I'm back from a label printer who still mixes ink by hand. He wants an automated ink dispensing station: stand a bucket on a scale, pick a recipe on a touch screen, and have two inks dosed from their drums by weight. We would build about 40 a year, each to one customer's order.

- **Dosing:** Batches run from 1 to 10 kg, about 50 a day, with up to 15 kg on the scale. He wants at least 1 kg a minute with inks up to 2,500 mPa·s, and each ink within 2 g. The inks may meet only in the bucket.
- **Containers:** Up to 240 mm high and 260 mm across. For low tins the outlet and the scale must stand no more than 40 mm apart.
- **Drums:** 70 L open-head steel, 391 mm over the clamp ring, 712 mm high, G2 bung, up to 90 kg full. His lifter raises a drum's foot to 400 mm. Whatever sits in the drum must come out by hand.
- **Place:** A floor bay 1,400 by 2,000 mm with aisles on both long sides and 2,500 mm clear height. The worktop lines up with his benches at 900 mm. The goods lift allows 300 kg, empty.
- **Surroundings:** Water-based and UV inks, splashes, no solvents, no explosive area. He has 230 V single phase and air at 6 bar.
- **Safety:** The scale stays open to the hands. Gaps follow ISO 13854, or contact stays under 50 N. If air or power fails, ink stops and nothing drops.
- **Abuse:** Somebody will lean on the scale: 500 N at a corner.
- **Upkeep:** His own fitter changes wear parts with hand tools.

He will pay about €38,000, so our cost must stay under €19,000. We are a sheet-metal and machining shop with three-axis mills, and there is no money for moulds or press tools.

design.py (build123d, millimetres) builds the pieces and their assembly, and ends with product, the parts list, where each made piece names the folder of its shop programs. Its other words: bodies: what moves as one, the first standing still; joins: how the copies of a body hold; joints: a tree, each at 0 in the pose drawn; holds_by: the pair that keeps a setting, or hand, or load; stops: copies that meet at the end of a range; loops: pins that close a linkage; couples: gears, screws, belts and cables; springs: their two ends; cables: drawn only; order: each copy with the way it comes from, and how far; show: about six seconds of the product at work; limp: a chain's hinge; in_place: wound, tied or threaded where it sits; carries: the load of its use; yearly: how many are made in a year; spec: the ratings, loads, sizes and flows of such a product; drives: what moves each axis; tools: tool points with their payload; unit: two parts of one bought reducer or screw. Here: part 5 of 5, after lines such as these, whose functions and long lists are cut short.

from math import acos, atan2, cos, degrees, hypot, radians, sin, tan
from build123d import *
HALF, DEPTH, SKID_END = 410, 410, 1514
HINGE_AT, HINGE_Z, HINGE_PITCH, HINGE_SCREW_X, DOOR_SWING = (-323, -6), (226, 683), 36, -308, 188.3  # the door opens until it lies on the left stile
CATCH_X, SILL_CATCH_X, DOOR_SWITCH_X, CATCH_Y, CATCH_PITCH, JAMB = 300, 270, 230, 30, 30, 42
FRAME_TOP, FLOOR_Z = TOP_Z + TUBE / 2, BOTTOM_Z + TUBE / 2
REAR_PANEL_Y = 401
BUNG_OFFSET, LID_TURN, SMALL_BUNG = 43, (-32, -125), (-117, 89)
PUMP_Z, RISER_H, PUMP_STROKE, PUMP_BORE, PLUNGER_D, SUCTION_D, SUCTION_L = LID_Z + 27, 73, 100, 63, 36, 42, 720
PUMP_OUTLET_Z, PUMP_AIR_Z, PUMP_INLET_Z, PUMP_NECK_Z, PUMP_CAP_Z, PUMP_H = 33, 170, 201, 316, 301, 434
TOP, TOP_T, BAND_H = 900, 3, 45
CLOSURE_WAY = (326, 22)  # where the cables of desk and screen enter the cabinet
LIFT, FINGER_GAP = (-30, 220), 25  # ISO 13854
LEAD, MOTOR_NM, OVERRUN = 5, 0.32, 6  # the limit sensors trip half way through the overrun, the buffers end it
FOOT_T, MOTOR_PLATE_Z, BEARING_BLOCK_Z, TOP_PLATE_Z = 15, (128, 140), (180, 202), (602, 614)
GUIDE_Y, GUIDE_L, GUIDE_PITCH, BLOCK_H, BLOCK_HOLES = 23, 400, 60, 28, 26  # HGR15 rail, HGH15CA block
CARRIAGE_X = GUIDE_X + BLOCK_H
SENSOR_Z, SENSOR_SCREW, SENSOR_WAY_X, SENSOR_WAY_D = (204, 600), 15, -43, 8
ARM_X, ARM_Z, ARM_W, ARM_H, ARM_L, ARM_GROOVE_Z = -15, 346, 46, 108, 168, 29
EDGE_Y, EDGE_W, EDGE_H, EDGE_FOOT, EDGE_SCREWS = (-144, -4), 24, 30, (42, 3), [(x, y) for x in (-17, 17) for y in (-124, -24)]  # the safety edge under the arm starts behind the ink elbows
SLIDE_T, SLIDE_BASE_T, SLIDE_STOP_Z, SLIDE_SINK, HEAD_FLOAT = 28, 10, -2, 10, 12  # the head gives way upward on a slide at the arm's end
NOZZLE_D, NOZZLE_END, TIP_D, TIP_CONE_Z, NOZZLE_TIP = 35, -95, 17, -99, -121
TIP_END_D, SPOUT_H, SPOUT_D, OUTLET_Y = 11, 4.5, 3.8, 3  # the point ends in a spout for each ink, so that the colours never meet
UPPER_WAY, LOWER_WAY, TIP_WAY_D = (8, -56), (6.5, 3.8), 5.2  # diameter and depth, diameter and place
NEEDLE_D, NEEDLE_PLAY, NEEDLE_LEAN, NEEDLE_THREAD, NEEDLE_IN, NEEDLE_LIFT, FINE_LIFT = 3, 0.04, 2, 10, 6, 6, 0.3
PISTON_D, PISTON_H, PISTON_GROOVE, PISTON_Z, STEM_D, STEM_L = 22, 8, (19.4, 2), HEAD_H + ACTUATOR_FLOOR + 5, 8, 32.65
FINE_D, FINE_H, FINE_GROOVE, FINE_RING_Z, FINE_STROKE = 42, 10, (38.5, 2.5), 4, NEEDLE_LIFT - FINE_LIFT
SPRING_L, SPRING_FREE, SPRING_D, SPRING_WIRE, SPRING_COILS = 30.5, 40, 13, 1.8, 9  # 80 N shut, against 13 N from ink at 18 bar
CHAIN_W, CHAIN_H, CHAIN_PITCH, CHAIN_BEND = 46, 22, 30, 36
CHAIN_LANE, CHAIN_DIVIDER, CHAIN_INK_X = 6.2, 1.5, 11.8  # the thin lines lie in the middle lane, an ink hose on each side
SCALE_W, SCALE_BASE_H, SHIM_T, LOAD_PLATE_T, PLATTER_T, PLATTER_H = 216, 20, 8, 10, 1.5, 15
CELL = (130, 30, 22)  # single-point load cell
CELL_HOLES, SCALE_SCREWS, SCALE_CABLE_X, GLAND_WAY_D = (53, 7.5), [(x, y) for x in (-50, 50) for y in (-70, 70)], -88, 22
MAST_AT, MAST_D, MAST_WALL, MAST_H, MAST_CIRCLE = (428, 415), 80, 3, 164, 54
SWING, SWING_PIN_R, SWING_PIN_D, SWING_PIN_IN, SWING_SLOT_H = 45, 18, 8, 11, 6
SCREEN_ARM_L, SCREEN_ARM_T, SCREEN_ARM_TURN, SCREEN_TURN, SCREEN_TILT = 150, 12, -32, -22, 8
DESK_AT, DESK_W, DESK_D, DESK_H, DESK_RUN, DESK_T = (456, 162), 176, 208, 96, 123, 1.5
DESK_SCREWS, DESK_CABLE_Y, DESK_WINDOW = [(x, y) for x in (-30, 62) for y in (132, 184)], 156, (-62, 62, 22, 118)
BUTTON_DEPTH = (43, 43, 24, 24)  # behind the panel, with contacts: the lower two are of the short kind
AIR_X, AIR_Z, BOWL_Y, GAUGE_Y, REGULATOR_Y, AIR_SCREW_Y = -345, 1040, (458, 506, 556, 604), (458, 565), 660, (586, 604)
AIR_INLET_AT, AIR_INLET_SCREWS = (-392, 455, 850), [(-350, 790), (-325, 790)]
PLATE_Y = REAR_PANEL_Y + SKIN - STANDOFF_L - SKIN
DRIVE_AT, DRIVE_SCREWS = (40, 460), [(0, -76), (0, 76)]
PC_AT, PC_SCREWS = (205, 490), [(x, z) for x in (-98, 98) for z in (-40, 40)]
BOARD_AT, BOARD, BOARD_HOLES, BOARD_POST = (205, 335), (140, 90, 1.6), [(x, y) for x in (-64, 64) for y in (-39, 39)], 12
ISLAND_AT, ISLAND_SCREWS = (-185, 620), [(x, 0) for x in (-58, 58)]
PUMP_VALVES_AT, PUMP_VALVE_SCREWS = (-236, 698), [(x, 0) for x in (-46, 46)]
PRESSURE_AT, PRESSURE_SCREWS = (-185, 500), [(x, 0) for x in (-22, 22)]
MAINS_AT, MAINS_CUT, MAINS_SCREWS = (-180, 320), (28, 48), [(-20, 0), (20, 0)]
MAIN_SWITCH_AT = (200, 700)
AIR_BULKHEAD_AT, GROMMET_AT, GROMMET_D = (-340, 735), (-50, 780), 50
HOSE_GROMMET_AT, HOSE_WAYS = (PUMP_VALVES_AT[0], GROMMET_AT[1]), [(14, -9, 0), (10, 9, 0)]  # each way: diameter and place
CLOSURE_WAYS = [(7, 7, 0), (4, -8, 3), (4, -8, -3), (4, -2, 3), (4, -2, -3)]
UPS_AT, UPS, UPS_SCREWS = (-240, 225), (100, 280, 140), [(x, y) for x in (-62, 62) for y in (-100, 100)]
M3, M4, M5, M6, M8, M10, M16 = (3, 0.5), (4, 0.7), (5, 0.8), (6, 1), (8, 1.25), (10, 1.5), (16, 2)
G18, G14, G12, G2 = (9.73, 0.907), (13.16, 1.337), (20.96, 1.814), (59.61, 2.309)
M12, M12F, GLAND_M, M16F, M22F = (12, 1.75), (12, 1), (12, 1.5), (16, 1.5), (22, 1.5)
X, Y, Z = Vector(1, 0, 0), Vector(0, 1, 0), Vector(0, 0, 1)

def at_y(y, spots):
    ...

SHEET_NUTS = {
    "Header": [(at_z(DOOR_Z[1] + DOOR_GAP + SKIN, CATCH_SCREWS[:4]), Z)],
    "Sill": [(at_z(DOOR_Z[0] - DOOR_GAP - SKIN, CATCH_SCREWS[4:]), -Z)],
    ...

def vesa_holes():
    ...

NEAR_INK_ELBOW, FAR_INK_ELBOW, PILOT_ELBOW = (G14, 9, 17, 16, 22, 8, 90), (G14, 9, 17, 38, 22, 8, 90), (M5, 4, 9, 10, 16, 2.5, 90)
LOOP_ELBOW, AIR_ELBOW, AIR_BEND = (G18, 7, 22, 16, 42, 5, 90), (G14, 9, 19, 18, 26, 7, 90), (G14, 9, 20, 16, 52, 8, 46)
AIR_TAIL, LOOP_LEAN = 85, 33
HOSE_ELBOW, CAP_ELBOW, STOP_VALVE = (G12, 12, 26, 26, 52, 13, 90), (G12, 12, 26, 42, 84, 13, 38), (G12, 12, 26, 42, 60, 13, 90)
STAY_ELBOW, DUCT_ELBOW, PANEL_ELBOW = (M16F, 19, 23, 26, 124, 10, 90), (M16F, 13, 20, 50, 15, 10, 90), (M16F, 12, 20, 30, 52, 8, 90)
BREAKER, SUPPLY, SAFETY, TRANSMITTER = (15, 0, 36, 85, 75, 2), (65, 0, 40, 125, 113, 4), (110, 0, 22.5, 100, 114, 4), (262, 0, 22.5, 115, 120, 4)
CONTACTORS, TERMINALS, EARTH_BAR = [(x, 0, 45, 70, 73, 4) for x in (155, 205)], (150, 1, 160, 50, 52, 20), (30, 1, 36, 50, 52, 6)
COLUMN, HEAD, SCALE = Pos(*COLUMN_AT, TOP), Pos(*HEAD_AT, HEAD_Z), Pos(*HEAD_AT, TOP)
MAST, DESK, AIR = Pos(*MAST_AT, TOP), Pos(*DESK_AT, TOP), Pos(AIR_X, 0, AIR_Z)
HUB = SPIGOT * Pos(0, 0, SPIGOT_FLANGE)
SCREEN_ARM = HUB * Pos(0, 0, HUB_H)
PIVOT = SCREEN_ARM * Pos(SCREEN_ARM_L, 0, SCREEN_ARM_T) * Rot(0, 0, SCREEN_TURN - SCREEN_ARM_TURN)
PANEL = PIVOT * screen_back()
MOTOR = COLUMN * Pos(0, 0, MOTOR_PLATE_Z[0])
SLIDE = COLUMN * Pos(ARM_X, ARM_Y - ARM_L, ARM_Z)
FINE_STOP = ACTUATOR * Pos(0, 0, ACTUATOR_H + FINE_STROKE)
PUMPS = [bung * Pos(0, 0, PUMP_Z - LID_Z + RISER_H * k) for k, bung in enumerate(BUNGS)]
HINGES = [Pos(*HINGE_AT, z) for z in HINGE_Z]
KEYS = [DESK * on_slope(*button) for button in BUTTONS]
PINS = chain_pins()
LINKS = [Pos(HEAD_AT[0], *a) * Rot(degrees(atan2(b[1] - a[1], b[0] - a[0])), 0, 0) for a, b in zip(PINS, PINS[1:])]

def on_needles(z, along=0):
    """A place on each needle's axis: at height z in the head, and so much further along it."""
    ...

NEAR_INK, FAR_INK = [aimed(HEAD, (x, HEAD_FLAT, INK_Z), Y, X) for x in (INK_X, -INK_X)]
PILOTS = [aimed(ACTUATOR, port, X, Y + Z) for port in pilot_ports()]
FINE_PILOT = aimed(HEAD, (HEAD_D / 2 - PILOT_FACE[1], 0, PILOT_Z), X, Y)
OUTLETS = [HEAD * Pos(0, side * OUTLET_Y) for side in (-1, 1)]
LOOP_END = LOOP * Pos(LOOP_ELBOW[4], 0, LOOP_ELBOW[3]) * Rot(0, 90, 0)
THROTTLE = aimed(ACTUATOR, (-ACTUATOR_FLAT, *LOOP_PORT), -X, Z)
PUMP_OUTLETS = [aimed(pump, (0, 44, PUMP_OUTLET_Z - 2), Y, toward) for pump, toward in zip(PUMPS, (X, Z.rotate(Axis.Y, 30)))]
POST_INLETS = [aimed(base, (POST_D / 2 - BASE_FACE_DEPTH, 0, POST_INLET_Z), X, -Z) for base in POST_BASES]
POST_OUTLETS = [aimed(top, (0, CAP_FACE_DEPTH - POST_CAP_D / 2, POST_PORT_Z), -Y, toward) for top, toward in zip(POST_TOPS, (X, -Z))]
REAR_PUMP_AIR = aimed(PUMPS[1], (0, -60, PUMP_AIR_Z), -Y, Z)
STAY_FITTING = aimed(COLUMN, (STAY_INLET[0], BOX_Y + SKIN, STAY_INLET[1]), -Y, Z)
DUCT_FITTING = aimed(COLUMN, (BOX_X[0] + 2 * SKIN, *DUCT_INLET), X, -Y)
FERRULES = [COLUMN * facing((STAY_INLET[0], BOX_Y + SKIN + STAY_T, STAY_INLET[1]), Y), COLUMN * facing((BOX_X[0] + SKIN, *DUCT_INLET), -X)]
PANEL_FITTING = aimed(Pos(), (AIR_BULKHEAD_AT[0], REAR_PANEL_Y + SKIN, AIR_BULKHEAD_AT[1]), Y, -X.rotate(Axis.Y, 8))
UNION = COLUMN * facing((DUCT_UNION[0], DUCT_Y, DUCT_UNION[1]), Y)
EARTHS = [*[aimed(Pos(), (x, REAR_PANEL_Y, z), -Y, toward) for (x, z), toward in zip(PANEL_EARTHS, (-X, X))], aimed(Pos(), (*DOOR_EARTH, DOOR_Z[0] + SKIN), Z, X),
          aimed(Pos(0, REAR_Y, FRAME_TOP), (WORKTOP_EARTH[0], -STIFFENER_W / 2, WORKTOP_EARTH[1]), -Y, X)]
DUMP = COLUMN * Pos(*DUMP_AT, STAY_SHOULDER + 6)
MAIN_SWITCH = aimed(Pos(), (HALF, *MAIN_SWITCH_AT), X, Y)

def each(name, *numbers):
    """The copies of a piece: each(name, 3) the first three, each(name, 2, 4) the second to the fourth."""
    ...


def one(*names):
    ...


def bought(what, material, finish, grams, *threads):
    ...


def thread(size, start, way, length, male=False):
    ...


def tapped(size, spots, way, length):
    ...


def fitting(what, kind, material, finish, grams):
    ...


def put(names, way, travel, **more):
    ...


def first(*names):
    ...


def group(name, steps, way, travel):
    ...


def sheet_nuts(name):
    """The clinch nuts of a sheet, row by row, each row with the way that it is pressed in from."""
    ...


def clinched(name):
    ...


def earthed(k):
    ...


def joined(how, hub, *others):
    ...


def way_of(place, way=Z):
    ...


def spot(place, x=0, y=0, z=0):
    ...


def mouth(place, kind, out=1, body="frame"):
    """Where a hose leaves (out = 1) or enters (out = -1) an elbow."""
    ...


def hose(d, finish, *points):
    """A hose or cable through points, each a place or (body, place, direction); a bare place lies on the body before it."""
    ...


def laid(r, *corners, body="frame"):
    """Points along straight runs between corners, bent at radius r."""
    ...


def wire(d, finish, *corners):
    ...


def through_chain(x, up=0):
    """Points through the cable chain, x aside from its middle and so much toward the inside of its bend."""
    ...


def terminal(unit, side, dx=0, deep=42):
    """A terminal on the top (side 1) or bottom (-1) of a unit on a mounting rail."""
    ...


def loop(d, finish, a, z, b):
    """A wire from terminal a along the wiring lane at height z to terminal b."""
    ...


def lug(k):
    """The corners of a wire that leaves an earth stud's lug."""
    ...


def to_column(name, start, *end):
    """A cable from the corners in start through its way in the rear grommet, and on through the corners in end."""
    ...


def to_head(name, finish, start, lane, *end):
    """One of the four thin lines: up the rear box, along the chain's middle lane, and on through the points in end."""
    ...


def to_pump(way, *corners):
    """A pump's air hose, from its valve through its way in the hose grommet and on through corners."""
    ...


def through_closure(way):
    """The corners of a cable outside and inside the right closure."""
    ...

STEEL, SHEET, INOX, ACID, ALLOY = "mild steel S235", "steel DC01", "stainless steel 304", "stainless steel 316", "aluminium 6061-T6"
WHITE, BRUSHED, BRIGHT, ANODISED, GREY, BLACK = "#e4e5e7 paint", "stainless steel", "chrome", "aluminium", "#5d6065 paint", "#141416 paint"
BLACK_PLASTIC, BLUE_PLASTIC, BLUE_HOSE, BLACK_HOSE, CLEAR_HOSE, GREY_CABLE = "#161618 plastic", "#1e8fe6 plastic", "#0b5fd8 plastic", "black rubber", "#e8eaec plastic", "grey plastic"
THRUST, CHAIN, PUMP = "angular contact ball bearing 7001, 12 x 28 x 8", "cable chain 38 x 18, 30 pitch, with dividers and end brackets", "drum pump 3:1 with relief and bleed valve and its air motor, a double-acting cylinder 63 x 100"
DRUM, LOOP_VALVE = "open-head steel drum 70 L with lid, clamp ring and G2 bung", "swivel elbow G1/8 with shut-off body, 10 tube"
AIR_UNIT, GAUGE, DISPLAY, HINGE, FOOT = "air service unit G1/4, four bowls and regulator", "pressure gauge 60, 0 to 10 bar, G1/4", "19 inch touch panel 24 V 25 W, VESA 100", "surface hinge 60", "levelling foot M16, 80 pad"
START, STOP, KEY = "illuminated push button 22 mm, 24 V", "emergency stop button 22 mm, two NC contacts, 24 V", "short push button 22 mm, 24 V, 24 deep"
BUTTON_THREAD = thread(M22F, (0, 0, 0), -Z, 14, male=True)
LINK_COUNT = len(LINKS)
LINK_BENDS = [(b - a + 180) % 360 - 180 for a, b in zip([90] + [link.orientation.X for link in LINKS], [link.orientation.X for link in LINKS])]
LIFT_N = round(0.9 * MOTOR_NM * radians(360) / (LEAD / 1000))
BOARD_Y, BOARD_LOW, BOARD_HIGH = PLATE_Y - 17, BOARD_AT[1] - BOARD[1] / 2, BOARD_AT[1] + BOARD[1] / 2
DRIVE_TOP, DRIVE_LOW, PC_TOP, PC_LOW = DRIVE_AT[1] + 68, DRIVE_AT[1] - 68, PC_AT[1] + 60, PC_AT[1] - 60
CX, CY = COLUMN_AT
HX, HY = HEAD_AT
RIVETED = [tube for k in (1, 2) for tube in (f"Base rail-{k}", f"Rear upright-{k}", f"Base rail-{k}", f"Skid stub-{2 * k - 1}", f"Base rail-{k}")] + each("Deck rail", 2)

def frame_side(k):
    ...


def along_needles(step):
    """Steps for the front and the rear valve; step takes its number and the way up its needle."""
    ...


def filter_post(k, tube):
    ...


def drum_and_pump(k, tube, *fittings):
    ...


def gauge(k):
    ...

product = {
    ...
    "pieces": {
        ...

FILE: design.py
        "Friction plunger": bought("thrust screw M8 with brass nose, set to 700 N", INOX, BRUSHED, 5, thread(M8, (0, 0, 2.5), Z, 17.5, male=True)),
        "Screen knob": bought("star knob M8x20", "PA6", BLACK_PLASTIC, 20, thread(M8, (0, 0, 0), Z, 20, male=True)),
        "Screen case": bought(DISPLAY, ALLOY, "#9a9ea6 paint", 3900, *tapped(M4, at_y(0, vesa_holes()), -Y, 8)),
        "Screen bezel": bought(DISPLAY, "PC-ABS V0", "#0e1014 plastic", 250),
        "Screen glass": bought(DISPLAY, "glass", "#c5d8f5 plastic", 700),
        "Start button": bought(START, "PA6", BLACK_PLASTIC, 25, BUTTON_THREAD),
        "Start cap": bought(START, "PC", "#2fd15a plastic", 4),
        "Stop button": bought(STOP, "PA6", "#e8b90c plastic", 35, BUTTON_THREAD),
        "Stop cap": bought(STOP, "PA6", "#e5302a plastic", 15),
        "Black button": bought(KEY, "PA6", BLACK_PLASTIC, 25, BUTTON_THREAD),
        "Black cap": bought(KEY, "PA6", "#2a2d33 plastic", 5),
        "Button nut": bought("ring nut M22x1.5", "PA6", BLACK_PLASTIC, 2, thread(M22F, (0, 0, 0), Z, 5)),
        "Filter element": bought("ink filter element 38 x 200, 150 micron, G1/2", ACID, BRUSHED, 95, thread(G12, (0, 0, 0), Z, 12, male=True)),
        "Stop valve": fitting("three-way angle ball valve G1/2, 40 bar: open, shut, drain", STOP_VALVE, ACID, BRIGHT, 340),
        "Hose elbow": fitting("swivel hose elbow G1/2", HOSE_ELBOW, ACID, BRIGHT, 190),
        "Cap elbow": fitting("swivel hose bend G1/2", CAP_ELBOW, ACID, BRIGHT, 280),
        "Drum": bought(DRUM, SHEET, "#0c2a5c paint", 5800),
        "Drum lid": bought(DRUM, "galvanised steel DX51D", "zinc steel", 1400, thread(G2, (BUNG_OFFSET, 0, -8), Z, 10)),
        "Bung adapter": bought("bung adapter G2 with clamp nut, 42 tube", INOX, BRIGHT, 380, thread(G2, (0, 0, -8), Z, 10, male=True)),
        "Pump body": bought(PUMP, ALLOY, ANODISED, 3400, thread(G12, (0, 44, PUMP_OUTLET_Z - 2), -Y, 14)),
        "Pump cap": bought(PUMP, "aluminium A380", BLACK, 1300, thread(G14, (0, -58, PUMP_NECK_Z), Y, 11)),
        "Pump port": bought(PUMP, ALLOY, BLACK, 35, thread(G14, (0, -60, PUMP_AIR_Z), Y, 11)),
        "Bleed handle": bought(PUMP, "PA6", "#1668d6 plastic", 20),
        "Pump rod": bought(PUMP, INOX, BRUSHED, 1400),
        "Suction tube": bought(PUMP, INOX, BRUSHED, 2200),
        "Long suction tube": bought(PUMP, INOX, BRUSHED, 2400),
        "Foot ball": bought(PUMP, INOX, BRUSHED, 110),
        "Neck elbow": fitting("swivel elbow G1/4", AIR_ELBOW, "brass CW617N", "brass", 55),
        "Air bend": fitting("swivel bend G1/4, 14 tube", AIR_BEND, "brass CW617N", "brass", 110),
    },
    "bodies": {
        "frame": [],
        "carriage": [*each("Guide block", 4), *each("Carriage screw", 16), *each("Grease nipple", 4), *each("Nut screw", 6), *each("Nut block screw", 4), *each("Tongue screw", 3), *each("Yoke screw", 3), *each("Wiper", 2),
                     *each("Wiper screw", 4), *each("Bracket washer", 4), *each("Bracket screw", 4), *each("Arm screw", 4), *each("Edge screw", 4), *each("Slide screw", 4),
                     *one("Carriage", "Ball nut", "Nut block", "Yoke side", "Yoke plate", "Arm bracket", "Arm", "Safety edge", "Slide base")],
        "head": [*each("Head screw", 4), *each("Dowel", 7, 10), *each("Rod seal", 4), *each("Seal keeper", 4), *each("Guide bush", 2), *each("Nozzle ring", 2), *each("Valve seat", 2), *each("Needle spring", 2),
                 *each("Actuator screw", 2), *each("Collar screw", 4), *each("Gallery plug", 2), *each("Pilot elbow", 2), *each("Chain screw", 3, 4),
                 *one("Slide table", "Head body", "Bonding screw", "Actuator", "Riser ring", "Actuator cap", "Collar", "Nozzle", "Nozzle tip", "Ink elbow", "Long ink elbow", "Stop elbow", "Loop elbow", "Loop ferrule", "Throttle", "Chain end")],
        "fine stop": one("Fine stop", "Fine stop ring"),
        "screw": one("Ball screw", "Lock nut", "Coupling", "Servo rotor", "Top inner ring", "Screw clip", *each("Thrust inner ring", 2)),
        **{f"needle {k}": one(f"Needle-{k}", f"Needle nut-{k}", f"Piston-{k}", f"Piston ring-{k}") for k in (1, 2)},
        **{f"pump rod {k}": [f"Pump rod-{k}"] for k in (1, 2)},
        "door": one("Door", "Door pull", *each("Hinge wing", 2), *each("Wing screw", 4), *sheet_nuts("Door")[0][0], "Earth stud-3", "Earth lock washer-3", "Earth lug-3", "Earth nut-3"),
        "screen": one("Screen hub", "Friction plunger", "Screen arm", "Screen foot", "Screen bracket", "Screen knob", "Screen case", "Screen bezel", "Screen glass", *each("Hub screw", 4), *each("Screen screw", 4)),
        **{f"link {k}": [f"Chain link-{k}"] for k in range(1, LINK_COUNT + 1)},
    },
    "joins": [
        # MIG fillets in the frame, stitch welds on the panels
        *[join for k in (1, 2) for join in (
            *joined("weld", f"Base rail-{k}", f"Front upright-{k}", f"Rear upright-{k}", *each("Skid stub", 2 * k - 1, 2 * k), *each("Weld nut", 3 * k - 2, 3 * k), "Cross rail-3"),
            *joined("weld", f"Front upright-{k}", f"Side rail-{k}", "Top rail-1", "Cross rail-1"),
            *joined("weld", f"Rear upright-{k}", f"Side rail-{k}", f"Skid rail-{k}", "Top rail-2", "Cross rail-2", "Rear panel"),
            *joined("weld", f"Skid rail-{k}", *each("Skid stub", 2 * k - 1, 2 * k), *each("Cross rail", 4, 6), *each("Deck rail", 2), "Skid top"),
            *joined("weld", f"Column leg-{k}", "Cross rail-4", f"Leg tie-{k}", "Column seat"),
            *joined("weld", "Top rail-2", f"Leg tie-{k}"), *joined("weld", f"Deck rail-{k}", f"Post seat-{k}"), *joined("weld", "Floor", f"Cross rail-{k}"), *joined("weld", "Apron", f"Apron end-{k}"))],
        *joined("weld", "Left side", "Front upright-1", "Side rail-1"), *joined("weld", "Right side", "Front upright-2", "Side rail-2"),
        *joined("weld", "Sill", "Cross rail-1"), *joined("weld", "Header", "Top rail-1", "Apron"), *joined("weld", "Screen foot", "Screen bracket"),
        # TIG in stainless
        *joined("weld", "Worktop", "Front band", "Rear band", "Mast plate", *each("Stiffener", 2), "Left closure", "Right closure"), *joined("weld", "Mast tube", "Mast foot", "Mast spigot"), *joined("weld", "Desk base", "Desk shell"),
        *joined("weld", "Front deck", "Drum seat-1"), *joined("weld", "Rear deck", "Drum seat-2", "Deck rib"), *[join for k in (1, 2) for join in joined("weld", f"Drum seat-{k}", *each("Seat lug", 3 * k - 2, 3 * k))],

        *[join for k, tube in ((1, "Front post tube"), (2, "Rear post tube")) for join in (
            *joined("weld", tube, f"Post foot-{k}", f"Post base-{k}", f"Post sleeve-{k}"), *joined("weld", f"Filter tube-{k}", f"Post base-{k}", f"Post ring-{k}", f"Post flange-{k}"))],
        # self-clinching nuts, studs and standoffs, and rivet nuts
        *[join for name in SHEET_NUTS for nuts, way in sheet_nuts(name) for join in joined("press", name, *nuts)],
        *[join for k, tube in enumerate(RIVETED, 1) for join in joined("crimp", tube, f"Rivet nut-{k}")], *joined("press", "Door", "Earth stud-3"), *joined("press", "Stiffener-2", "Earth stud-4"),
        *joined("press", "Rear panel", *each("Earth stud", 2), *each("Plate standoff", 8)), *joined("press", "Electrical plate", *each("Board standoff", 4)), *joined("press", "Mast spigot", "Swing pin"),
        *joined("clamp", "Mounting rail-1", "Breaker", "Power supply", "Safety relay", *each("Contactor", 2), "Weighing transmitter"), *joined("clamp", "Mounting rail-2", "Terminal strip", "Earth terminals"),
        *[join for k in (1, 2) for join in joined("press", f"Stiffener-{k}", *each("Worktop nut", 2 * k - 1, 2 * k))],
        *joined("snap", "Door", "Door pull"),
        *joined("press", "Spine", *each("Dowel", 6)), *joined("press", "Carriage", *each("Grease nipple", 4)), *joined("press", "Head body", *each("Dowel", 7, 10), *each("Seal keeper", 2)),
        *joined("press", "Actuator", *each("Seal keeper", 3, 4)), *joined("press", "Nozzle tip", *each("Valve seat", 2)),
        # The screws of lift, arm and head are set with threadlocker, which is not listed as a join; each G and M5 fitting has its own face seal, undrawn
        *joined("clamp", "Coupling", "Ball screw", "Servo rotor"),
        *joined("glue", "Bearing block", *each("Buffer", 2)), *joined("glue", "Top plate", *each("Buffer", 3, 4)), *joined("glue", "Column cover", *each("Slot lip", 2)),
        *joined("solder", "Nozzle", "Nozzle tip"),  # silver solder, over the whole face
        *[join for k in (1, 2) for join in joined("rests", f"Drum-{k}", f"Drum seat-{k}")],
        *joined("clamp", "Bung adapter-1", "Suction tube"), *joined("clamp", "Bung adapter-2", "Long suction tube"),
        *joined("rests", "Platter", "Load plate"),
        # Within bought units, whose makers hold these parts by screws, staking and a clamp ring
        *joined("glue", "Screen case", "Screen bezel", "Screen glass"), *joined("press", "Loop elbow", "Loop ferrule"), *[join for k in (1, 2) for join in joined("clamp", f"Drum lid-{k}", f"Drum-{k}")],
        *[join for k in (1, 2, 3) for join in joined("glue", f"Gauge dial-{k}", f"Gauge case-{k}", f"Gauge pointer-{k}")],
    ],
    "joints": [
        {"name": "lift", "type": "slide", "on": "frame", "moves": "carriage", "at": list(spot(COLUMN, CARRIAGE_X, GUIDE_Y, ARM_Z)), "axis": [0, 0, 1], "range": list(LIFT)},
        {"name": "screw", "type": "hinge", "on": "frame", "moves": "screw", "at": list(spot(COLUMN, 0, 0, BEARING_BLOCK_Z[1])), "axis": [0, 0, 1]},
        # The head only rests on its slide, and 15 N lift it: 1 mm of lift opens the safety circuit, and the lift stands within another 5.
        {"name": "float", "type": "slide", "on": "carriage", "moves": "head", "at": list(spot(SLIDE, 0, -SLIDE_BASE_T, ARM_H / 4)), "axis": [0, 0, 1], "range": [0, HEAD_FLOAT], "holds_by": "load"},
        *[{"name": f"needle {k}", "type": "slide", "on": "head", "moves": f"needle {k}", "at": list(place.position), "axis": list(way_of(place)), "range": [0, NEEDLE_LIFT]} for k, place in enumerate(on_needles(PISTON_Z), 1)],
        {"name": "fine stop", "type": "slide", "on": "head", "moves": "fine stop", "at": list(FINE_STOP.position), "axis": [0, 0, -1], "range": [0, FINE_STROKE]},
        *[{"name": f"pump {k}", "type": "slide", "on": "frame", "moves": f"pump rod {k}", "at": list(spot(PUMPS[k - 1], 0, 0, 90)), "axis": [0, 0, 1], "range": [-PUMP_STROKE / 2, PUMP_STROKE / 2]} for k in (1, 2)],
        {"name": "door", "type": "hinge", "on": "frame", "moves": "door", "at": list(HINGES[0].position), "axis": [0, 0, -1], "range": [0, DOOR_SWING], "holds_by": one("Door catch", "Door")},
        {"name": "screen", "type": "hinge", "on": "frame", "moves": "screen", "at": list(HUB.position), "axis": [0, 0, 1], "range": [-SWING, SWING], "holds_by": one("Friction plunger", "Mast spigot")},
        *[{"name": f"link {k + 1}", "type": "hinge", "on": f"link {k}" if k else "frame", "moves": f"link {k + 1}", "at": list(link.position), "axis": [1, 0, 0],
           "range": [round(-bend - 10), round(CHAIN_BEND - bend)], "limp": True} for k, (link, bend) in enumerate(zip(LINKS, LINK_BENDS))],
    ],
    "loops": [{"between": [f"link {LINK_COUNT}", "head"], "at": [HX, *PINS[-1]], "axis": [1, 0, 0]}],
    "couples": [{"follows": "screw", "drive": "lift", "ratio": -360 / LEAD, "between": one("Ball screw", "Ball nut"), "unit": True}],
    "stops": [
        *[{"joint": f"needle {k}", "at": at, "between": pair} for k in (1, 2) for at, pair in ((0, one(f"Needle-{k}", f"Valve seat-{k}")), (NEEDLE_LIFT, one(f"Piston-{k}", "Fine stop")))],
        {"joint": "fine stop", "at": 0, "between": one("Fine stop", "Actuator cap")}, {"joint": "fine stop", "at": FINE_STROKE, "between": one("Fine stop", "Actuator")},
        *[{"joint": "float", "at": at, "between": one("Slide table", "Slide base")} for at in (0, HEAD_FLOAT)],
        {"joint": "door", "at": 0, "between": one("Door", "Door catch")}, {"joint": "door", "at": DOOR_SWING, "between": one("Door", "Left side")},
        *[{"joint": "screen", "at": at, "between": one("Screen arm", "Swing pin")} for at in (-SWING, SWING)],
    ],
    "springs": [{"copy": f"Needle spring-{k}", "from": [f"needle {k}", list(spot(place))], "to": ["fine stop", list(spot(place, 0, 0, SPRING_L))]} for k, place in enumerate(on_needles(PISTON_Z, PISTON_H), 1)],
    "drives": [
        {"joint": "lift", "by": one("Servo stator", "Servo rotor"), "rated": LIFT_N, "peak": 3 * LIFT_N, "speed": 100, "brake": True},  # 50 mm/s downward
        *[{"joint": f"needle {k}", "by": one("Actuator", f"Piston-{k}"), "rated": 186, "peak": 224, "speed": 120} for k in (1, 2)],  # 5 and 6 bar on the piston
        {"joint": "fine stop", "by": one("Actuator cap", "Fine stop"), "rated": 690, "peak": 830, "speed": 30},
        # A pump has air only while its ink is dosed, and loses it if the scale gains no weight for 2 s; it reverses by its own valve
        *[{"joint": f"pump {k}", "by": one(f"Pump cap-{k}", f"Pump rod-{k}"), "rated": 1450, "peak": 1750, "speed": 150} for k in (1, 2)],
    ],
    "tools": [{"on": "Nozzle tip-1", "at": list(spot(HEAD, 0, 0, NOZZLE_TIP)), "payload_kg": 0.3}],  # the ink in the head and its hoses
    "carries": [{"on": one("Platter"), "newtons": 150}, *[{"on": [seat], "newtons": 1000} for seat in each("Drum seat", 2)]],

    # Supply rails
    #   230 V 3 A: mains inlet, lockable main switch, breaker; then the power supply and, through both contactors, the servo drive.
    #   24 V 5 A: power supply, fused terminal strip; then backup unit (2.3 A), valve board (0.4 A), pump regulator (0.15 A), safety relay
    #     with contactor coils and dump valve (0.6 A), door interlock (0.2 A), transmitter (0.15 A), motor brake (0.3 A).
    #   24 V 2.1 A: backup unit; then computer and screen alone, so that the main switch leaves no 230 V and no drive alive.
    #   5 V 0.1 A: the valve board's own regulator.
    #   Air at 6 bar: inlet, dump valve, the service unit's four bowls and its regulator, valve island; from the island's manifold the
    #     pump regulator (1 to 6 bar, for 3 to 18 bar of ink) and a valve for each pump.
    # Loads and sensors
    #   Servo motor (0.9 A, 2.7 A peak) and brake: servo drive, orange cable. Encoder: servo drive, green cable.
    #   Limit sensors: servo drive inputs. Load cell: weighing transmitter, shielded cable.
    #   Needles, fine stop and both pumps: a solenoid each, valve board J2. Pump regulator: RS-485 from the computer.
    #     A needle opens 6 mm for the bulk of a dose (1.2 kg a minute at 2500 mPa s); then the fine stop holds it to 0.3 mm and
    #     the pressure falls to 3 bar, where a pulse of 50 ms gives 0.3 g of thin ink.
    #   Start and jog buttons and the safety relay's signal contact: J4. Pressure switch: J5. RS-485 to the computer: J3.
    #   Stop button, head slide, arm's safety edge and door interlock in series, and the reset button: the safety relay, two channels; it drops the
    #     contactors, and with them the brake, and the dump valve. The interlock holds the door shut while the main switch is on.
    #   Earth: mains inlet to its own stud in the rear panel; a second stud to the earth terminals, and on to drive, door and worktop.
    #     The ink hoses are conductive and bond pumps, drums and head to the frame. For water-based and UV inks only, not for solvents.
    "cables": [
        # ink of the rear drum; the first hose of each is long enough for its pump to be lifted out
        hose(25, BLACK_HOSE, mouth(PUMP_OUTLETS[1], HOSE_ELBOW), (-186, 1346, 1205), (-208, 1362, 1268), (-258, 1388, 1304), (-298, 1422, 1311), (-336, 1462, 1266), (-350, 1482, 1187), (-320, 1512, 1084), (-229, 1542, 986), (-170, 1556, 870), (-92, 1558, 812), (-22, 1548, 900), mouth(POST_INLETS[1], STOP_VALVE, -1)),
        hose(25, BLACK_HOSE, mouth(POST_OUTLETS[1], CAP_ELBOW), (-60, 1143, 1335), (-62, 996, 1205), (-52, 860, 1095), (-85, 730, 1066), ("frame", spot(FERRULES[0], 0, 0, 24), -Y)),
        hose(25, BLACK_HOSE, mouth(STAY_FITTING, STAY_ELBOW), (-128, 587, 1260), (-146, 582, 1330), (-164, 570, 1410), (-161, 562, 1480), ("frame", spot(FERRULES[1], 0, 0, 24), X.rotate(Axis.Y, -20))),
        hose(12, CLEAR_HOSE, mouth(DUCT_FITTING, DUCT_ELBOW), *through_chain(-CHAIN_INK_X), ("head", (HX - 6, HY + 24, 1394), (0.35, 1, 0)), ("head", (HX + 38, HY + 76, 1335), (0.2, 0.1, -1)),
             ("head", (HX + 50, HY + 82, 1210), -Z), mouth(FAR_INK, FAR_INK_ELBOW, -1, "head")),
        # ink of the front drum
        hose(25, BLACK_HOSE, mouth(PUMP_OUTLETS[0], HOSE_ELBOW), (20, 868, 1010), (110, 880, 900), (130, 900, 720), (108, 975, 640), (66, 1036, 740), mouth(POST_INLETS[0], STOP_VALVE, -1)),
        hose(12, BLUE_HOSE, mouth(POST_OUTLETS[0], CAP_ELBOW), (60, 700, 1470), ("frame", spot(UNION, 0, 0, 20), -Y)),
        hose(12, CLEAR_HOSE, ("frame", spot(UNION, 0, 0, -12), -Y),
             *through_chain(CHAIN_INK_X), ("head", (HX + 14, HY + 24, 1394), (0.45, 1, 0)), ("head", (HX + 66, HY + 62, 1335), (0.25, 0, -1)), ("head", (HX + 80, HY + 60, 1210), -Z), mouth(NEAR_INK, NEAR_INK_ELBOW, -1, "head")),
        # air
        wire(10, CLEAR_HOSE, Vector(AIR_INLET_AT) + (0, 28, 12), (AIR_INLET_AT[0], 520, AIR_INLET_AT[2] + 12), spot(DUMP, 0, 0, -156), spot(DUMP, 0, 0, -14)),
        wire(10, BRIGHT, spot(DUMP, 0, -28, 28), (spot(DUMP).X, BOWL_Y[0], AIR_Z + 6), spot(AIR, 37, BOWL_Y[0], 6)),
        hose(12, BLUE_HOSE, ("frame", spot(AIR, -14, REGULATOR_Y - 10, -48), -Z), (-376, 614, 912), (-400, 544, 830), (-424, 462, 774), ("frame", mouth(PANEL_FITTING, PANEL_ELBOW)[1], Vector(1, -0.3, -0.5))),
        hose(14, BLUE_HOSE, *to_pump(HOSE_WAYS[0], (-306, 520, 820), (-306, 520, 1090)), (-302, 570, 1178), (-280, 691, 1228), (-245, 877, 1260), ("frame", mouth(REAR_PUMP_AIR, AIR_BEND)[1] - Y * AIR_TAIL, Y)),
        hose(10, BLACK_HOSE, *to_pump(HOSE_WAYS[1], (-296, 596, 820), (-296, 596, 990), (-304, 690, 1000)), (-335, 780, 1030), (-335, 804, 1103), (-300, 808, 1164), (-260, 800, 1198), (-215, 798, 1202),
             ("frame", spot(PUMPS[0], -42, 0, PUMP_INLET_Z), X)),
        wire(10, BLUE_HOSE, (ISLAND_AT[0] - 36, PLATE_Y - 30, ISLAND_AT[1] + 35), (ISLAND_AT[0] - 36, PLATE_Y - 30, PUMP_VALVES_AT[1] - 28)),
        wire(12, BLUE_HOSE, (AIR_BULKHEAD_AT[0], REAR_PANEL_Y - 10, AIR_BULKHEAD_AT[1]), (AIR_BULKHEAD_AT[0], PLATE_Y - 36, AIR_BULKHEAD_AT[1]), (AIR_BULKHEAD_AT[0], PLATE_Y - 36, ISLAND_AT[1]), (ISLAND_AT[0] - 50, PLATE_Y - 36, ISLAND_AT[1])),
        wire(6, BLUE_HOSE, (ISLAND_AT[0], PLATE_Y - 20, ISLAND_AT[1] - 35), (ISLAND_AT[0], PLATE_Y - 20, PRESSURE_AT[1] + 28)),
        *[to_head(f"needle {k + 1}", BLUE_HOSE, (ISLAND_AT[0] + 14 * k, PLATE_Y - 30 - 10 * k, ISLAND_AT[1] + 35), k, ("head", (HX + 2, HY + 12, 1402 + 5 * k), (0.2, 1, -0.2)),
                  ("head", (HX + 22, HY + 48 + 5 * k, 1368), (0.3, 0, -1)), mouth(pilot, PILOT_ELBOW, -1, "head")) for k, pilot in enumerate(PILOTS)],
        to_head("fine", BLUE_HOSE, (ISLAND_AT[0] + 28, PLATE_Y - 50, ISLAND_AT[1] + 35), 2, ("head", (HX + 2, HY + 14, 1412), (0.2, 1, -0.2)), ("head", (HX + 40, HY + 24, 1395), (1, 0.3, -0.8)), ("head", (HX + 55, HY + 42, 1300), -Z),
                ("head", (HX + 59, HY + 44, 1220), -Z), mouth(FINE_PILOT, PILOT_ELBOW, -1, "head")),
        hose(10, BLUE_HOSE, ("head", spot(THROTTLE, 26, 0, 64), Z), *[spot(HEAD, *p) for p in ((-92, -22, 250), (-78, -46, 304), (-47, -66, 330), (8, -73, 342), (60, -71, 326), (95, -64, 276), (99, -59, 200))],
             ("head", spot(LOOP_END, 0, 0, 64), -way_of(LOOP_END))),
        # 230 V
        wire(7, BLACK_HOSE, (MAINS_AT[0], REAR_PANEL_Y - 30, MAINS_AT[1]), (MAINS_AT[0], 200, MAINS_AT[1]), (HALF - 30, 200, MAINS_AT[1]), spot(MAIN_SWITCH, 0, -26, -30)),
        wire(3, "green plastic", (MAINS_AT[0] + 8, REAR_PANEL_Y - 30, MAINS_AT[1] + 12), (MAINS_AT[0] + 8, 355, MAINS_AT[1] + 12), spot(EARTHS[0], 50, 0, 46), *lug(1)[::-1]),
        wire(3, "green plastic", *lug(2), (lug(2)[1].X, PLATE_Y - 36, 280), terminal(EARTH_BAR, 1, -15, 36)[:2] + (280,), terminal(EARTH_BAR, 1, -15, 36)),
        # the door's earth wire climbs behind the stile and hangs in a free bow, long enough for the whole swing
        hose(3, "green plastic", ("door", lug(3)[0], X), *laid(10, (-300, 40, 400), (-330, 40, 400), (-330, 66, 170), (-170, 66, 170), (-170, PLATE_Y - 36, 170), terminal(EARTH_BAR, -1, -9, 36)[:2] + (170,), terminal(EARTH_BAR, -1, -9, 36))),
        wire(3, "green plastic", *lug(4), (lug(4)[1].X, PLATE_Y - 41, 850), (lug(4)[1].X, PLATE_Y - 41, 290), terminal(EARTH_BAR, 1, -3, 41)[:2] + (290,), terminal(EARTH_BAR, 1, -3, 41)),
        wire(3, "green plastic", terminal(EARTH_BAR, 1, 9, 30), terminal(EARTH_BAR, 1, 9, 30)[:2] + (DRIVE_LOW,)),
        wire(7, BLACK_HOSE, spot(MAIN_SWITCH, 0, 26, -30), spot(MAIN_SWITCH, 0, 100, -30), (BREAKER[0], MAIN_SWITCH_AT[0], 800), terminal(BREAKER, 1)[:2] + (800,), terminal(BREAKER, 1)),
        loop(5, BLACK_HOSE, terminal(BREAKER, -1, -8), 585, terminal(SUPPLY, -1)),
        loop(5, BLACK_HOSE, terminal(BREAKER, -1, 8, 52), 577, terminal(CONTACTORS[0], -1, 0, 52)),
        loop(5, BLACK_HOSE, terminal(CONTACTORS[0], 1), 725, terminal(CONTACTORS[1], 1)),
        loop(5, BLACK_HOSE, terminal(CONTACTORS[1], -1, 0, 52), 566, (DRIVE_AT[0], PLATE_Y - 90, DRIVE_TOP)),
        # 24 V
        wire(5, "red plastic", terminal(SUPPLY, 1), terminal(SUPPLY, 1)[:2] + (755,), (335, PLATE_Y - 42, 755), (335, PLATE_Y - 42, 272), terminal(TERMINALS, 1, 72)[:1] + (PLATE_Y - 42, 272), terminal(TERMINALS, 1, 72, 38)),
        loop(4, "red plastic", terminal(TERMINALS, 1, -40, 17), 270, (BOARD_AT[0] - 50, BOARD_Y, BOARD_LOW)),
        wire(4, "red plastic", terminal(TERMINALS, -1, -70, 30), terminal(TERMINALS, -1, -70, 30)[:2] + (160,), (80, 260, 160), (UPS_AT[0] + UPS[0] / 2, 260, 160)),
        wire(4, "red plastic", (UPS_AT[0] + UPS[0] / 2, 290, 240), (PC_AT[0] - 75, 290, 290), (PC_AT[0] - 75, PLATE_Y - 40, 380), (PC_AT[0] - 75, PLATE_Y - 40, PC_LOW)),
        wire(4, "red plastic", terminal(TERMINALS, 1, -60, 24), (90, PLATE_Y - 24, 590), terminal(SAFETY, -1, -4, 24)),
        wire(4, "red plastic", terminal(TERMINALS, 1, 60, 30), (210, PLATE_Y - 30, 266), (318, PLATE_Y - 30, 266), (318, PLATE_Y - 30, 590), terminal(TRANSMITTER, -1, 0, 30)[:2] + (590,), terminal(TRANSMITTER, -1, 0, 30)),
        wire(3, "red plastic", terminal(TERMINALS, 1, -52, 32), (98, PLATE_Y - 32, 600), terminal(CONTACTORS[1], -1, -16, 32)[:2] + (600,), terminal(CONTACTORS[1], -1, -16, 32)),
        loop(3, "red plastic", terminal(CONTACTORS[1], -1, 16, 44), 558, (DRIVE_AT[0] + 18, PLATE_Y - 70, DRIVE_TOP)),
        loop(3, GREY_CABLE, terminal(SAFETY, 1, 0, 24), 734, terminal(CONTACTORS[0], 1, -12, 24)),
        loop(3, GREY_CABLE, terminal(SAFETY, 1, 0, 16), 740, terminal(CONTACTORS[1], 1, -12, 16)),
        hose(4, GREY_CABLE, *to_column("dump", [terminal(SAFETY, 1, 0, 60)], (spot(DUMP).X, 622, 782), (spot(DUMP).X, 622, 1090), spot(DUMP, 0, 17, 72))),
        # motor, encoder and sensors
        hose(7, "orange plastic", *to_column("motor", [(DRIVE_AT[0] - 10, PLATE_Y - 135, DRIVE_TOP)], (CX - 39, CY - 6, 840), (CX - 39, CY - 6, 960), spot(MOTOR, -30, 0, -36))),
        hose(6, "green plastic", *to_column("encoder", [(DRIVE_AT[0] + 10, PLATE_Y - 125, DRIVE_TOP)], (CX - 38, CY + 3.5, 840), spot(MOTOR, -38, 3.5, -100))),
        hose(3, GREY_CABLE, *to_column("low", [(DRIVE_AT[0] + 22, PLATE_Y - 120, DRIVE_TOP)], (CX - 34, CY + 10, 840), (CX - 34, CY + 10, 930), (CX - 46, CY + 9, 985), spot(COLUMN, SENSOR_WAY_X, 0, 120), spot(COLUMN, SENSOR_WAY_X, 0, SENSOR_Z[0]))),
        hose(3, GREY_CABLE, *to_column("high", [(DRIVE_AT[0] + 22, PLATE_Y - 140, DRIVE_TOP)], (CX - 20, CY + 62, 850), (CX - 20, CY + 62, 1510), (CX - 30, CY + 30, 1530), (CX + SENSOR_WAY_X, CY, 1535),
                                       spot(COLUMN, SENSOR_WAY_X, 0, SENSOR_Z[1]))),
        wire(4, BLACK_HOSE, spot(SCALE, -CELL[0] / 2, 0, SCALE_BASE_H + SHIM_T + 11), spot(SCALE, SCALE_CABLE_X, 0, SCALE_BASE_H + SHIM_T + 11), (HX + SCALE_CABLE_X, HY, 570),
             (TRANSMITTER[0], HY, 570), terminal(TRANSMITTER, -1, 0, 80)[:2] + (570,), terminal(TRANSMITTER, -1, 0, 80)),  # it rises to its terminals, so that drips fall off below them
        to_head("float", "yellow plastic", terminal(SAFETY, 1, -6, 70), 3, ("head", (HX + 2, HY + 16, 1417), (0.2, 1, -0.1)), ("head", (HX + 34, HY + 62, 1350), (0.1, 0, -1)),
                ("carriage", spot(SLIDE, 40, -14, 0), -Z), ("carriage", spot(SLIDE, ARM_W / 2, -14, -24), -X)),
        # the safety edge, in series with the slide's switch
        hose(4, "yellow plastic", *laid(13.2, *[spot(SLIDE, *p) for p in ((-EDGE_W / 2, 31, -63), (-38, 31, -63), (-38, 31, -24), (-38, -14, -24), (-ARM_W / 2, -14, -24))], body="carriage")),
        # signals
        wire(4, GREY_CABLE, (BOARD_AT[0] - 35, BOARD_Y, BOARD_HIGH), (BOARD_AT[0] - 35, BOARD_Y, 396), (95, PLATE_Y - 60, 396), (80, PLATE_Y - 60, 350), (-140, PLATE_Y - 50, 350), (ISLAND_AT[0] + 35, PLATE_Y - 50, ISLAND_AT[1] - 35)),
        wire(4, GREY_CABLE, (BOARD_AT[0] + 40, BOARD_Y, BOARD_HIGH), (BOARD_AT[0] + 40, BOARD_Y, PC_LOW)),
        wire(4, GREY_CABLE, (BOARD_AT[0] - 42, BOARD_Y, BOARD_HIGH), (BOARD_AT[0] - 42, BOARD_Y, 404), (92, PLATE_Y - 66, 404), (78, PLATE_Y - 66, 358), (-110, PLATE_Y - 66, 358), (-110, PLATE_Y - 64, PUMP_VALVES_AT[1] - 10),
             (PUMP_VALVES_AT[0] + 36, PLATE_Y - 64, PUMP_VALVES_AT[1] - 10)),
        wire(4, GREY_CABLE, (PC_AT[0] - 50, PLATE_Y - 50, PC_TOP), (PC_AT[0] - 50, PLATE_Y - 62, 594), (-90, PLATE_Y - 62, 594), (-90, PLATE_Y - 62, PUMP_VALVES_AT[1] + 10), (PUMP_VALVES_AT[0] + 36, PLATE_Y - 62, PUMP_VALVES_AT[1] + 10)),
        wire(3, GREY_CABLE, (BOARD_AT[0] + 36, BOARD_Y, BOARD_LOW), (BOARD_AT[0] + 36, BOARD_Y, 277), (PRESSURE_AT[0] + 140, BOARD_Y, 277), (PRESSURE_AT[0], BOARD_Y, 440), (PRESSURE_AT[0], BOARD_Y, PRESSURE_AT[1] - 28)),
        wire(4, "yellow plastic", terminal(SAFETY, 1, -6, 86), terminal(SAFETY, 1, -6, 86)[:2] + (763,), (DOOR_SWITCH_X, 100, 763), (DOOR_SWITCH_X, CATCH_Y + 10, 763)),
        wire(3, "red plastic", terminal(TERMINALS, -1, 72, 30), terminal(TERMINALS, -1, 72, 30)[:2] + (175,), (345, PLATE_Y - 30, 175), (345, PLATE_Y - 30, 768), (DOOR_SWITCH_X + 14, 100, 768), (DOOR_SWITCH_X + 14, CATCH_Y + 10, 768)),
        loop(5, "yellow plastic", (PC_AT[0] - 70, PLATE_Y - 36, PC_TOP), 570, (DRIVE_AT[0] + 16, PLATE_Y - 36, DRIVE_TOP)),
        wire(3, GREY_CABLE, terminal(SAFETY, -1, 6, 70), (SAFETY[0] + 6, PLATE_Y - 70, 262), (BOARD_AT[0] - 2, PLATE_Y - 70, 262), (BOARD_AT[0] - 2, BOARD_Y, 270), (BOARD_AT[0] - 2, BOARD_Y, BOARD_LOW)),
        wire(4, GREY_CABLE, (TRANSMITTER[0], PLATE_Y - 48, PC_TOP), terminal(TRANSMITTER, -1, 0, 48)),
        *[wire(4, GREY_CABLE, spot(key, 0, 0, -depth), spot(key, 0, 0, -depth) + (0, 14, -1), spot(DESK, dx, DESK_CABLE_Y, 20), (DESK_AT[0] + dx, DESK_AT[1] + DESK_CABLE_Y, outside.Z), outside, inside, *end)
          for key, depth, dx, (outside, inside), end in zip(KEYS, BUTTON_DEPTH, (-7, 7, -2.4, 2.4), map(through_closure, CLOSURE_WAYS[1:]), (
              [(345, 305, 278), (BOARD_AT[0] - 12, BOARD_Y, 274), (BOARD_AT[0] - 12, BOARD_Y, BOARD_LOW)], [(352, 319, 790), terminal(SAFETY, 1, 0, 80)[:2] + (790,), terminal(SAFETY, 1, 0, 80)],
              [(349.6, 309.6, 780), terminal(SAFETY, 1, 6, 86)[:2] + (780,), terminal(SAFETY, 1, 6, 86)], [(354.4, 314.4, 278), (BOARD_AT[0] + 8, BOARD_Y, 274), (BOARD_AT[0] + 8, BOARD_Y, BOARD_LOW)]))],
        hose(7, BLACK_HOSE, *laid(22, *[(x, CLOSURE_WAY[0] + CLOSURE_WAYS[0][1], z) for x, z in ((PC_AT[0] + 82, PC_TOP), (PC_AT[0] + 82, FRAME_TOP + CLOSURE_WAY[1]), (MAST_AT[0], FRAME_TOP + CLOSURE_WAY[1]))],
                                  (*MAST_AT, FRAME_TOP + CLOSURE_WAY[1]), (*MAST_AT, TOP + MAST_H)),
             ("screen", spot(SCREEN_ARM, 0, 0, SCREEN_ARM_T + 10), Z), ("screen", spot(PANEL, -140, 0, 70), way_of(PANEL, -Y))),
    ],
    "order": [
        # frame and shell
        *frame_side(1), put(each("Cross rail", 6) + each("Top rail", 2) + each("Deck rail", 2), X, 60), *group("right frame", frame_side(2), X, 60),
        put(each("Post seat", 2), Z, 20), put(each("Rivet nut", 5), -X, 20), put(each("Rivet nut", 6, 10), X, 20), put(each("Rivet nut", 11, 12), Z, 20),
        *group("rear panel", [*clinched("Rear panel"), put(each("Plate standoff", 8), Y, 30), put(each("Earth stud", 2), Y, 20)], Y, 60),
        {"group": "floor", "steps": clinched("Floor")}, {"put": ["@floor"], "path": [[0, 0, 5], [0, -420, 0]]}, put("Skid top", Z, 60),
        put(each("Column leg", 2), Z, 60), put(each("Leg tie", 2), Z, 60), put("Column seat", Z, 30),
        put(one("Left side", "Right side"), -Y, 430), *group("sill", clinched("Sill"), -Y, 60), *group("header", clinched("Header"), -Y, 60),
        *group("apron", [first("Apron"), put("Apron end-1", -X, 20), put("Apron end-2", X, 20)], -Y, 40),
        put("Left skid side", -X, 40), put("Right skid side", X, 40), put(each("Side screw", 5), -X, 20), put(each("Side screw", 6, 10), X, 20),
        *[step for k in range(1, 7) for step in group(f"foot {k}", [first(f"Foot stem-{k}", f"Foot pad-{k}"), put(f"Foot nut-{k}", Z, 50)], -Z, 50)],
        # worktop with scale, desk and screen
        *group("worktop", [
            first("Worktop"), put("Front band", -Z, 20), put("Rear band", -Z, 20), put("Mast plate", -Z, 60),
            *[step for k in (1, 2) for step in group(f"stiffener {k}", [first(f"Stiffener-{k}"), {"put": each("Worktop nut", 2 * k - 1, 2 * k), "path": [[0, 0, 10], [0, 40, 0]]}, *[put("Earth stud-4", Y, 50)] * (k - 1)], -Z, 60)],
            put(one("Left closure", "Right closure"), -Z, 60), *earthed(4), put(each("Cable grommet", 3), Z, 20), put("Closure grommet", X, 20),
            *group("scale", [first("Scale base"), *[step for k, stop in enumerate(one("Corner post-1", "Overload stop-1", "Overload stop-2", "Corner post-2"), 1) for step in group(f"stop {k}", [first(stop), put(f"Stop nut-{k}", -Z, 30)], Z, 30)],
                             put("Cell shim-1", Z, 20), put("Load cell", Z, 20), put(each("Lower cell screw", 2), -Z, 50), put("Cell shim-2", Z, 20), put("Load plate", Z, 20), put(each("Upper cell screw", 2), Z, 40), put("Platter", Z, 30),
                             put("Scale gland", -Z, 20), put(one("Gland ring", *each("Scale ring", 4)), -Z, 30)], Z, 40),
            put(each("Scale screw", 4), -Z, 60),
            *group("desk", [*clinched("Desk base"), put("Desk shell", Z, 110), put(one("Start button", "Start cap"), way_of(KEYS[0]), 50), put(one("Stop button", "Stop cap"), way_of(KEYS[0]), 50),
                            {"put": each("Button nut", 2), "path": [list(way_of(KEYS[0]) * -44), list(way_of(KEYS[0], Y) * -14), [0, 0, -60]]}, *[put(one(f"Black button-{k}", f"Black cap-{k}"), way_of(KEYS[0]), 40) for k in (1, 2)],
                            put(each("Button nut", 3, 4), -way_of(KEYS[0]), 60)], Z, 20), put(each("Desk screw", 4), -Z, 60),
            *group("mast", [first("Mast tube"), put("Mast foot", -Z, 20), put("Mast spigot", Z, 20), put("Swing pin", Z, 20)], Z, 110), put(each("Mast screw", 4), -Z, 60)], Z, 60),
        put(each("Worktop screw", 4), -Z, 110),
        # inside the cabinet
        put("Mains inlet", Y, 40), put("Air inlet", Y, 40), put(each("Inlet screw", 4), Y, 20), *earthed(1), *earthed(2), put(one("Panel grommet", "Hose grommet"), Y, 20), put("Panel elbow", Y, 20),
        {"put": one("Main switch"), "path": [[-120, 0, 0], [0, -260, 0]]}, put("Switch handle", X, 20),
        {"put": one("Bulkhead nut"), "path": [[0, -40, 0], [120, 0, 0], [0, -400, 0]]},
        *group("electrical plate", [
            *clinched("Electrical plate"), put(each("Board standoff", 4), Y, 20), put(each("Mounting rail", 2), -Y, 20), put(each("Mounting rail screw", 6), -Y, 20),
            put(one("Breaker", "Power supply", "Safety relay", *each("Contactor", 2), "Weighing transmitter", "Terminal strip", "Earth terminals"), X, 340), put(one("Servo drive", "Computer"), -Y, 20), put(each("Unit screw", 6), -Y, 20),
            put("Valve board", -Y, 20), put(each("Board screw", 4), -Y, 20)], -Y, 420)[:1], {"put": ["@electrical plate"], "path": [[0, -30, 0], [-40, 0, 0], [0, -400, 0]]},
        *group("air plate", [*clinched("Air plate"), put(one("Valve island", "Pressure switch", "Pump valves"), -Y, 20), put(each("Unit screw", 7, 12), -Y, 20)], -Y, 420), put(each("Plate screw", 8), -Y, 20),
        {"put": one("Backup unit"), "path": [[0, 0, 40], [0, -380, 0]]}, put(each("Backup screw", 4), Z, 160),
        put(one("Door catch", "Door switch"), -Z, 30), put(each("Catch screw", 4), -Z, 60), put("Door catch-2", Z, 30), put(each("Catch screw", 5, 6), Z, 40),
        *group("door", [*clinched("Door"), put("Earth stud-3", -Z, 20), *earthed(3), put("Door pull", -Y, 30),
                         put(one("Hinge leaf-1", "Hinge wing-1"), -Y, 40), put(one("Hinge leaf-2", "Hinge wing-2"), -Y, 40), put(each("Wing screw", 4), -Y, 20)], -Y, 50),
        {"put": each("Leaf screw", 4), "path": [[-12, 0, 0], [0, 40, 0], [0, 0, -640]]},
        # screen
        put("Screen hub", Z, 60), put("Friction plunger", way_of(HUB, Y), 30), put("Screen arm", Z, 20), put(each("Hub screw", 4), Z, 30),
        *group("screen", [first("Screen case", "Screen bezel", "Screen glass"), *group("screen stand", [first("Screen foot"), put("Screen bracket", Z, 20)], way_of(PIVOT, Y), 60),
                           put(each("Screen screw", 4), way_of(PANEL, Y), 20)], Z, 20), put("Screen knob", -Z, 30),

        # column
        *group("column", [
            first("Spine"), put(each("Guide rail", 2), X, 20), put(each("Guide screw", 14), X, 30), put(each("Lift sensor", 2), X, 40), put(each("Sensor screw", 2), X, 30), put(each("Guide block", 4), Z, 440),
            put(each("Dowel", 6), X, 20), put("Carriage", X, 20), put(each("Carriage screw", 16), X, 20), put(each("Grease nipple", 4), X, 20),
            *group("ball screw", [
                first("Ball screw", "Ball nut"), put("Nut block", Z, 350), put(each("Nut screw", 6), -Z, 30),
                *group("thrust bearing", [first("Bearing block"), *[put(one(f"Thrust outer ring-{k}", f"Thrust inner ring-{k}"), Z, 30) for k in (1, 2)], put("Retainer", Z, 20), put(each("Retainer screw", 4), Z, 20), put(each("Buffer", 2), Z, 20)], -Z, 60),
                put("Lock nut", -Z, 40), *group("top bearing", [first("Top plate"), put(one("Top outer ring", "Top inner ring"), Z, 20), put(each("Buffer", 3, 4), -Z, 20)], Z, 40), put("Screw clip", -X, 20),
                put("Retainer-2", Z, 20), put(each("Retainer screw", 5, 8), Z, 20)], X, 80),
            put(each("Spine screw", 5, 8), -X, 30), put(each("Nut block screw", 4), X, 70),
            put("Coupling", -Z, 40), put("Motor plate", X, 120), put(each("Spine screw", 3, 4), -X, 30), put(one("Servo stator", "Servo brake", "Servo encoder", "Servo rotor"), -Z, 160), put(each("Motor screw", 4), -Z, 30),
            put("Column foot", X, 120), put(each("Spine screw", 2), -X, 30), put("Cover strip", Z, 20), put("Strip clamp", -X, 20), put(each("Clamp screw", 2), -X, 40),
            *group("column cover", clinched("Column cover"), X, 150), put("Motor hatch", X, 20), put(each("Cover screw", 6), X, 20), put(each("Slot lip", 2), X, 20), put("Column cap", Z, 20), put(each("Cap screw", 2), Z, 40)], Z, 30),
        put(each("Column bolt", 4), -Z, 120),
        put("Yoke side", X, 20), put(each("Tongue screw", 3), X, 40),
        *group("yoke", [first("Yoke plate"), put(each("Wiper", 2), Y, 20), put(each("Wiper screw", 4), -Y, 20)], -Y, 20), put(each("Yoke screw", 3), -Y, 40),
        *group("arm", [first("Arm"), put("Arm bracket", Y, 20), put(each("Arm screw", 4), Y, 30), put("Safety edge", -Z, 20), put(each("Edge screw", 4), -Z, 20)], -Y, 20), put(each("Bracket washer", 4), -Y, 20), put(each("Bracket screw", 4), -Y, 40),
        put(one("Slide base", "Slide table"), -Y, 20), put(each("Slide screw", 4), -Y, 40),
        # head
        *group("head", [
            first("Head body"), put(each("Dowel", 7, 8), -Z, 20), put(each("Dowel", 9, 10), Z, 20),
            *along_needles(lambda k, up: [put(f"{name}-{k}", -up, 50) for name in ("Guide bush", "Rod seal", "Seal keeper")]),
            *group("nozzle", [first("Nozzle"), put("Nozzle tip", -Z, 20), put(each("Nozzle ring", 2), Z, 10),
                              *along_needles(lambda k, up: [{"put": [f"Valve seat-{k}"], "path": [[0, 0, 32], [0, (2 * k - 3) * (LOWER_WAY[1] - OUTLET_Y), 0], [0, 0, 34], list(up * 70)]}])], -Z, 20),
            put("Collar", -Z, 130), put(each("Collar screw", 4), -Z, 40),
            *group("actuator", [first("Actuator"), *along_needles(lambda k, up: [put(f"{name}-{k + 2}", up, 60) for name in ("Rod seal", "Seal keeper")]), put("Riser ring", Z, 10)], Z, 20),
            *along_needles(lambda k, up: [*group(f"needle {k}", [first(f"Needle-{k}"), put(f"Needle nut-{k}", up, 20), put(f"Piston-{k}", up, 20), put(f"Piston ring-{k}", up, 40)], up, 330), put(f"Needle spring-{k}", up, 40)]),
            *group("actuator cap", [first("Actuator cap"), *group("fine stop", [first("Fine stop"), put("Fine stop ring", Z, 20)], -Z, 30)], Z, 20), put(each("Actuator screw", 2), Z, 90),
            put("Gallery plug-1", -X, 20), put("Gallery plug-2", X, 20), put("Ink elbow", Y, 30), put("Long ink elbow", Y, 30), put(one("Stop elbow", *each("Pilot elbow", 2)), X, 20),
            put("Bonding screw", -Y, 20), put(one("Loop elbow", "Loop ferrule"), -Y, 20), put("Throttle", -X, 20)], -Y, 80),
        put(each("Head screw", 4), -Y, 110),
        put(one("Chain anchor", "Chain end"), Z, 40), put(each("Chain screw", 4), Z, 90),
        *[{"put": [link], "in_place": "opened"} for link in each("Chain link", LINK_COUNT)],  # the chain comes made up, its cheeks sprung over the pins
        # rear box and air service unit
        *group("rear box", clinched("Rear box"), Y, 20), put(each("Box screw", 6), Y, 20),
        *group("duct", [*clinched("Hose duct"), put("Duct elbow", X, 16), put("Hose ferrule-2", -X, 20), put("Duct union", Y, 20), put("Bulkhead nut-2", -Y, 40)], Z, 200),
        put("Tie mount-1", X, 10), put("Tie mount-2", -X, 10), put(one("Duct screw-1", "Duct screw-3"), -X, 20), put(one("Duct screw-2", "Duct screw-4"), X, 20), put(each("Duct top screw", 2), Y, 20), put("Box lid", Y, 50),
        *group("stay", [first("Stay"), put("Stay elbow", -Y, 20), put("Hose ferrule-1", Y, 20), put("Air shelf", -X, 20), put(each("Shelf screw", 2), -X, 20), put(each("Shelf nut", 2), X, 20), put("Dump valve", Z, 20), put("Dump valve nut", -Z, 20)], Y, 100),
        put(each("Stay screw", 4) + each("Lid screw", 2), Y, 20),
        *group("air unit", [first("Air unit", "Bowl drain", "Regulator knob", *each("Air bowl", 4), *each("Air element", 4)), put(gauge(1), -X, 20), put(gauge(2), -X, 20)], -X, 60), put(each("Air unit screw", 2), X, 20),
        # decks, posts, drums and pumps
        put(each("Deck spacer", 2) + each("Post spacer", 6), Z, 30), *group("front deck", [first("Front deck"), put("Drum seat-1", Z, 20), put(each("Seat lug", 3), Z, 20)], Z, 40),
        *group("rear deck", [first("Rear deck"), put("Deck rib", -Z, 40), put("Drum seat-2", Z, 20), put(each("Seat lug", 4, 6), Z, 20), put(each("Locating pin", 2), Z, 20), put(each("Pin screw", 2), -Z, 40)], Z, 40), put(each("Deck screw", 2), Z, 50),
        *filter_post(1, "Front post tube"), *filter_post(2, "Rear post tube"),
        *drum_and_pump(1, "Suction tube", put(gauge(3), -Y, 20)), *drum_and_pump(2, "Long suction tube", put("Air bend", -Y, 20), put("Pump riser", -Z, 820)),
    ],
    "show": [
        {"move": {"lift": LIFT[1], "float": 0, "screen": 15}, "seconds": 2.2},
        {"move": {"lift": 165, "float": 0}, "seconds": 1.1},
        *[step for k in (1, 2) for step in (
            {"move": {f"needle {k}": NEEDLE_LIFT, f"pump {k}": 50}, "seconds": 0.4},
            {"move": {f"pump {k}": -50}, "seconds": 0.7},
            {"move": {f"needle {k}": FINE_LIFT, "fine stop": FINE_STROKE, f"pump {k}": 0}, "seconds": 0.4},
            {"move": {f"needle {k}": 0, "fine stop": 0}, "seconds": 0.2})],
        {"move": {"lift": 0, "float": 0, "screen": 0, "door": 100}, "seconds": 3.3},
        {"move": {"door": 0}, "seconds": 1},
    ],
    "spec": {
        "grams": 220000,  # the dry mass is an estimate
        "volts": 230,
        "watts": 400,
        "flows": [{"of": "ink", "bar": 18, "in": list(spot(inlet, 0, 0, 4)), "out": list(spot(outlet, 0, 0, NOZZLE_TIP + 6)), "open": {f"needle {k}": NEEDLE_LIFT}, "shut": {f"needle {k}": 0}, "bore": 2}
                  for k, (inlet, outlet) in enumerate(zip((NEAR_INK, FAR_INK), OUTLETS), 1)],
    },
}
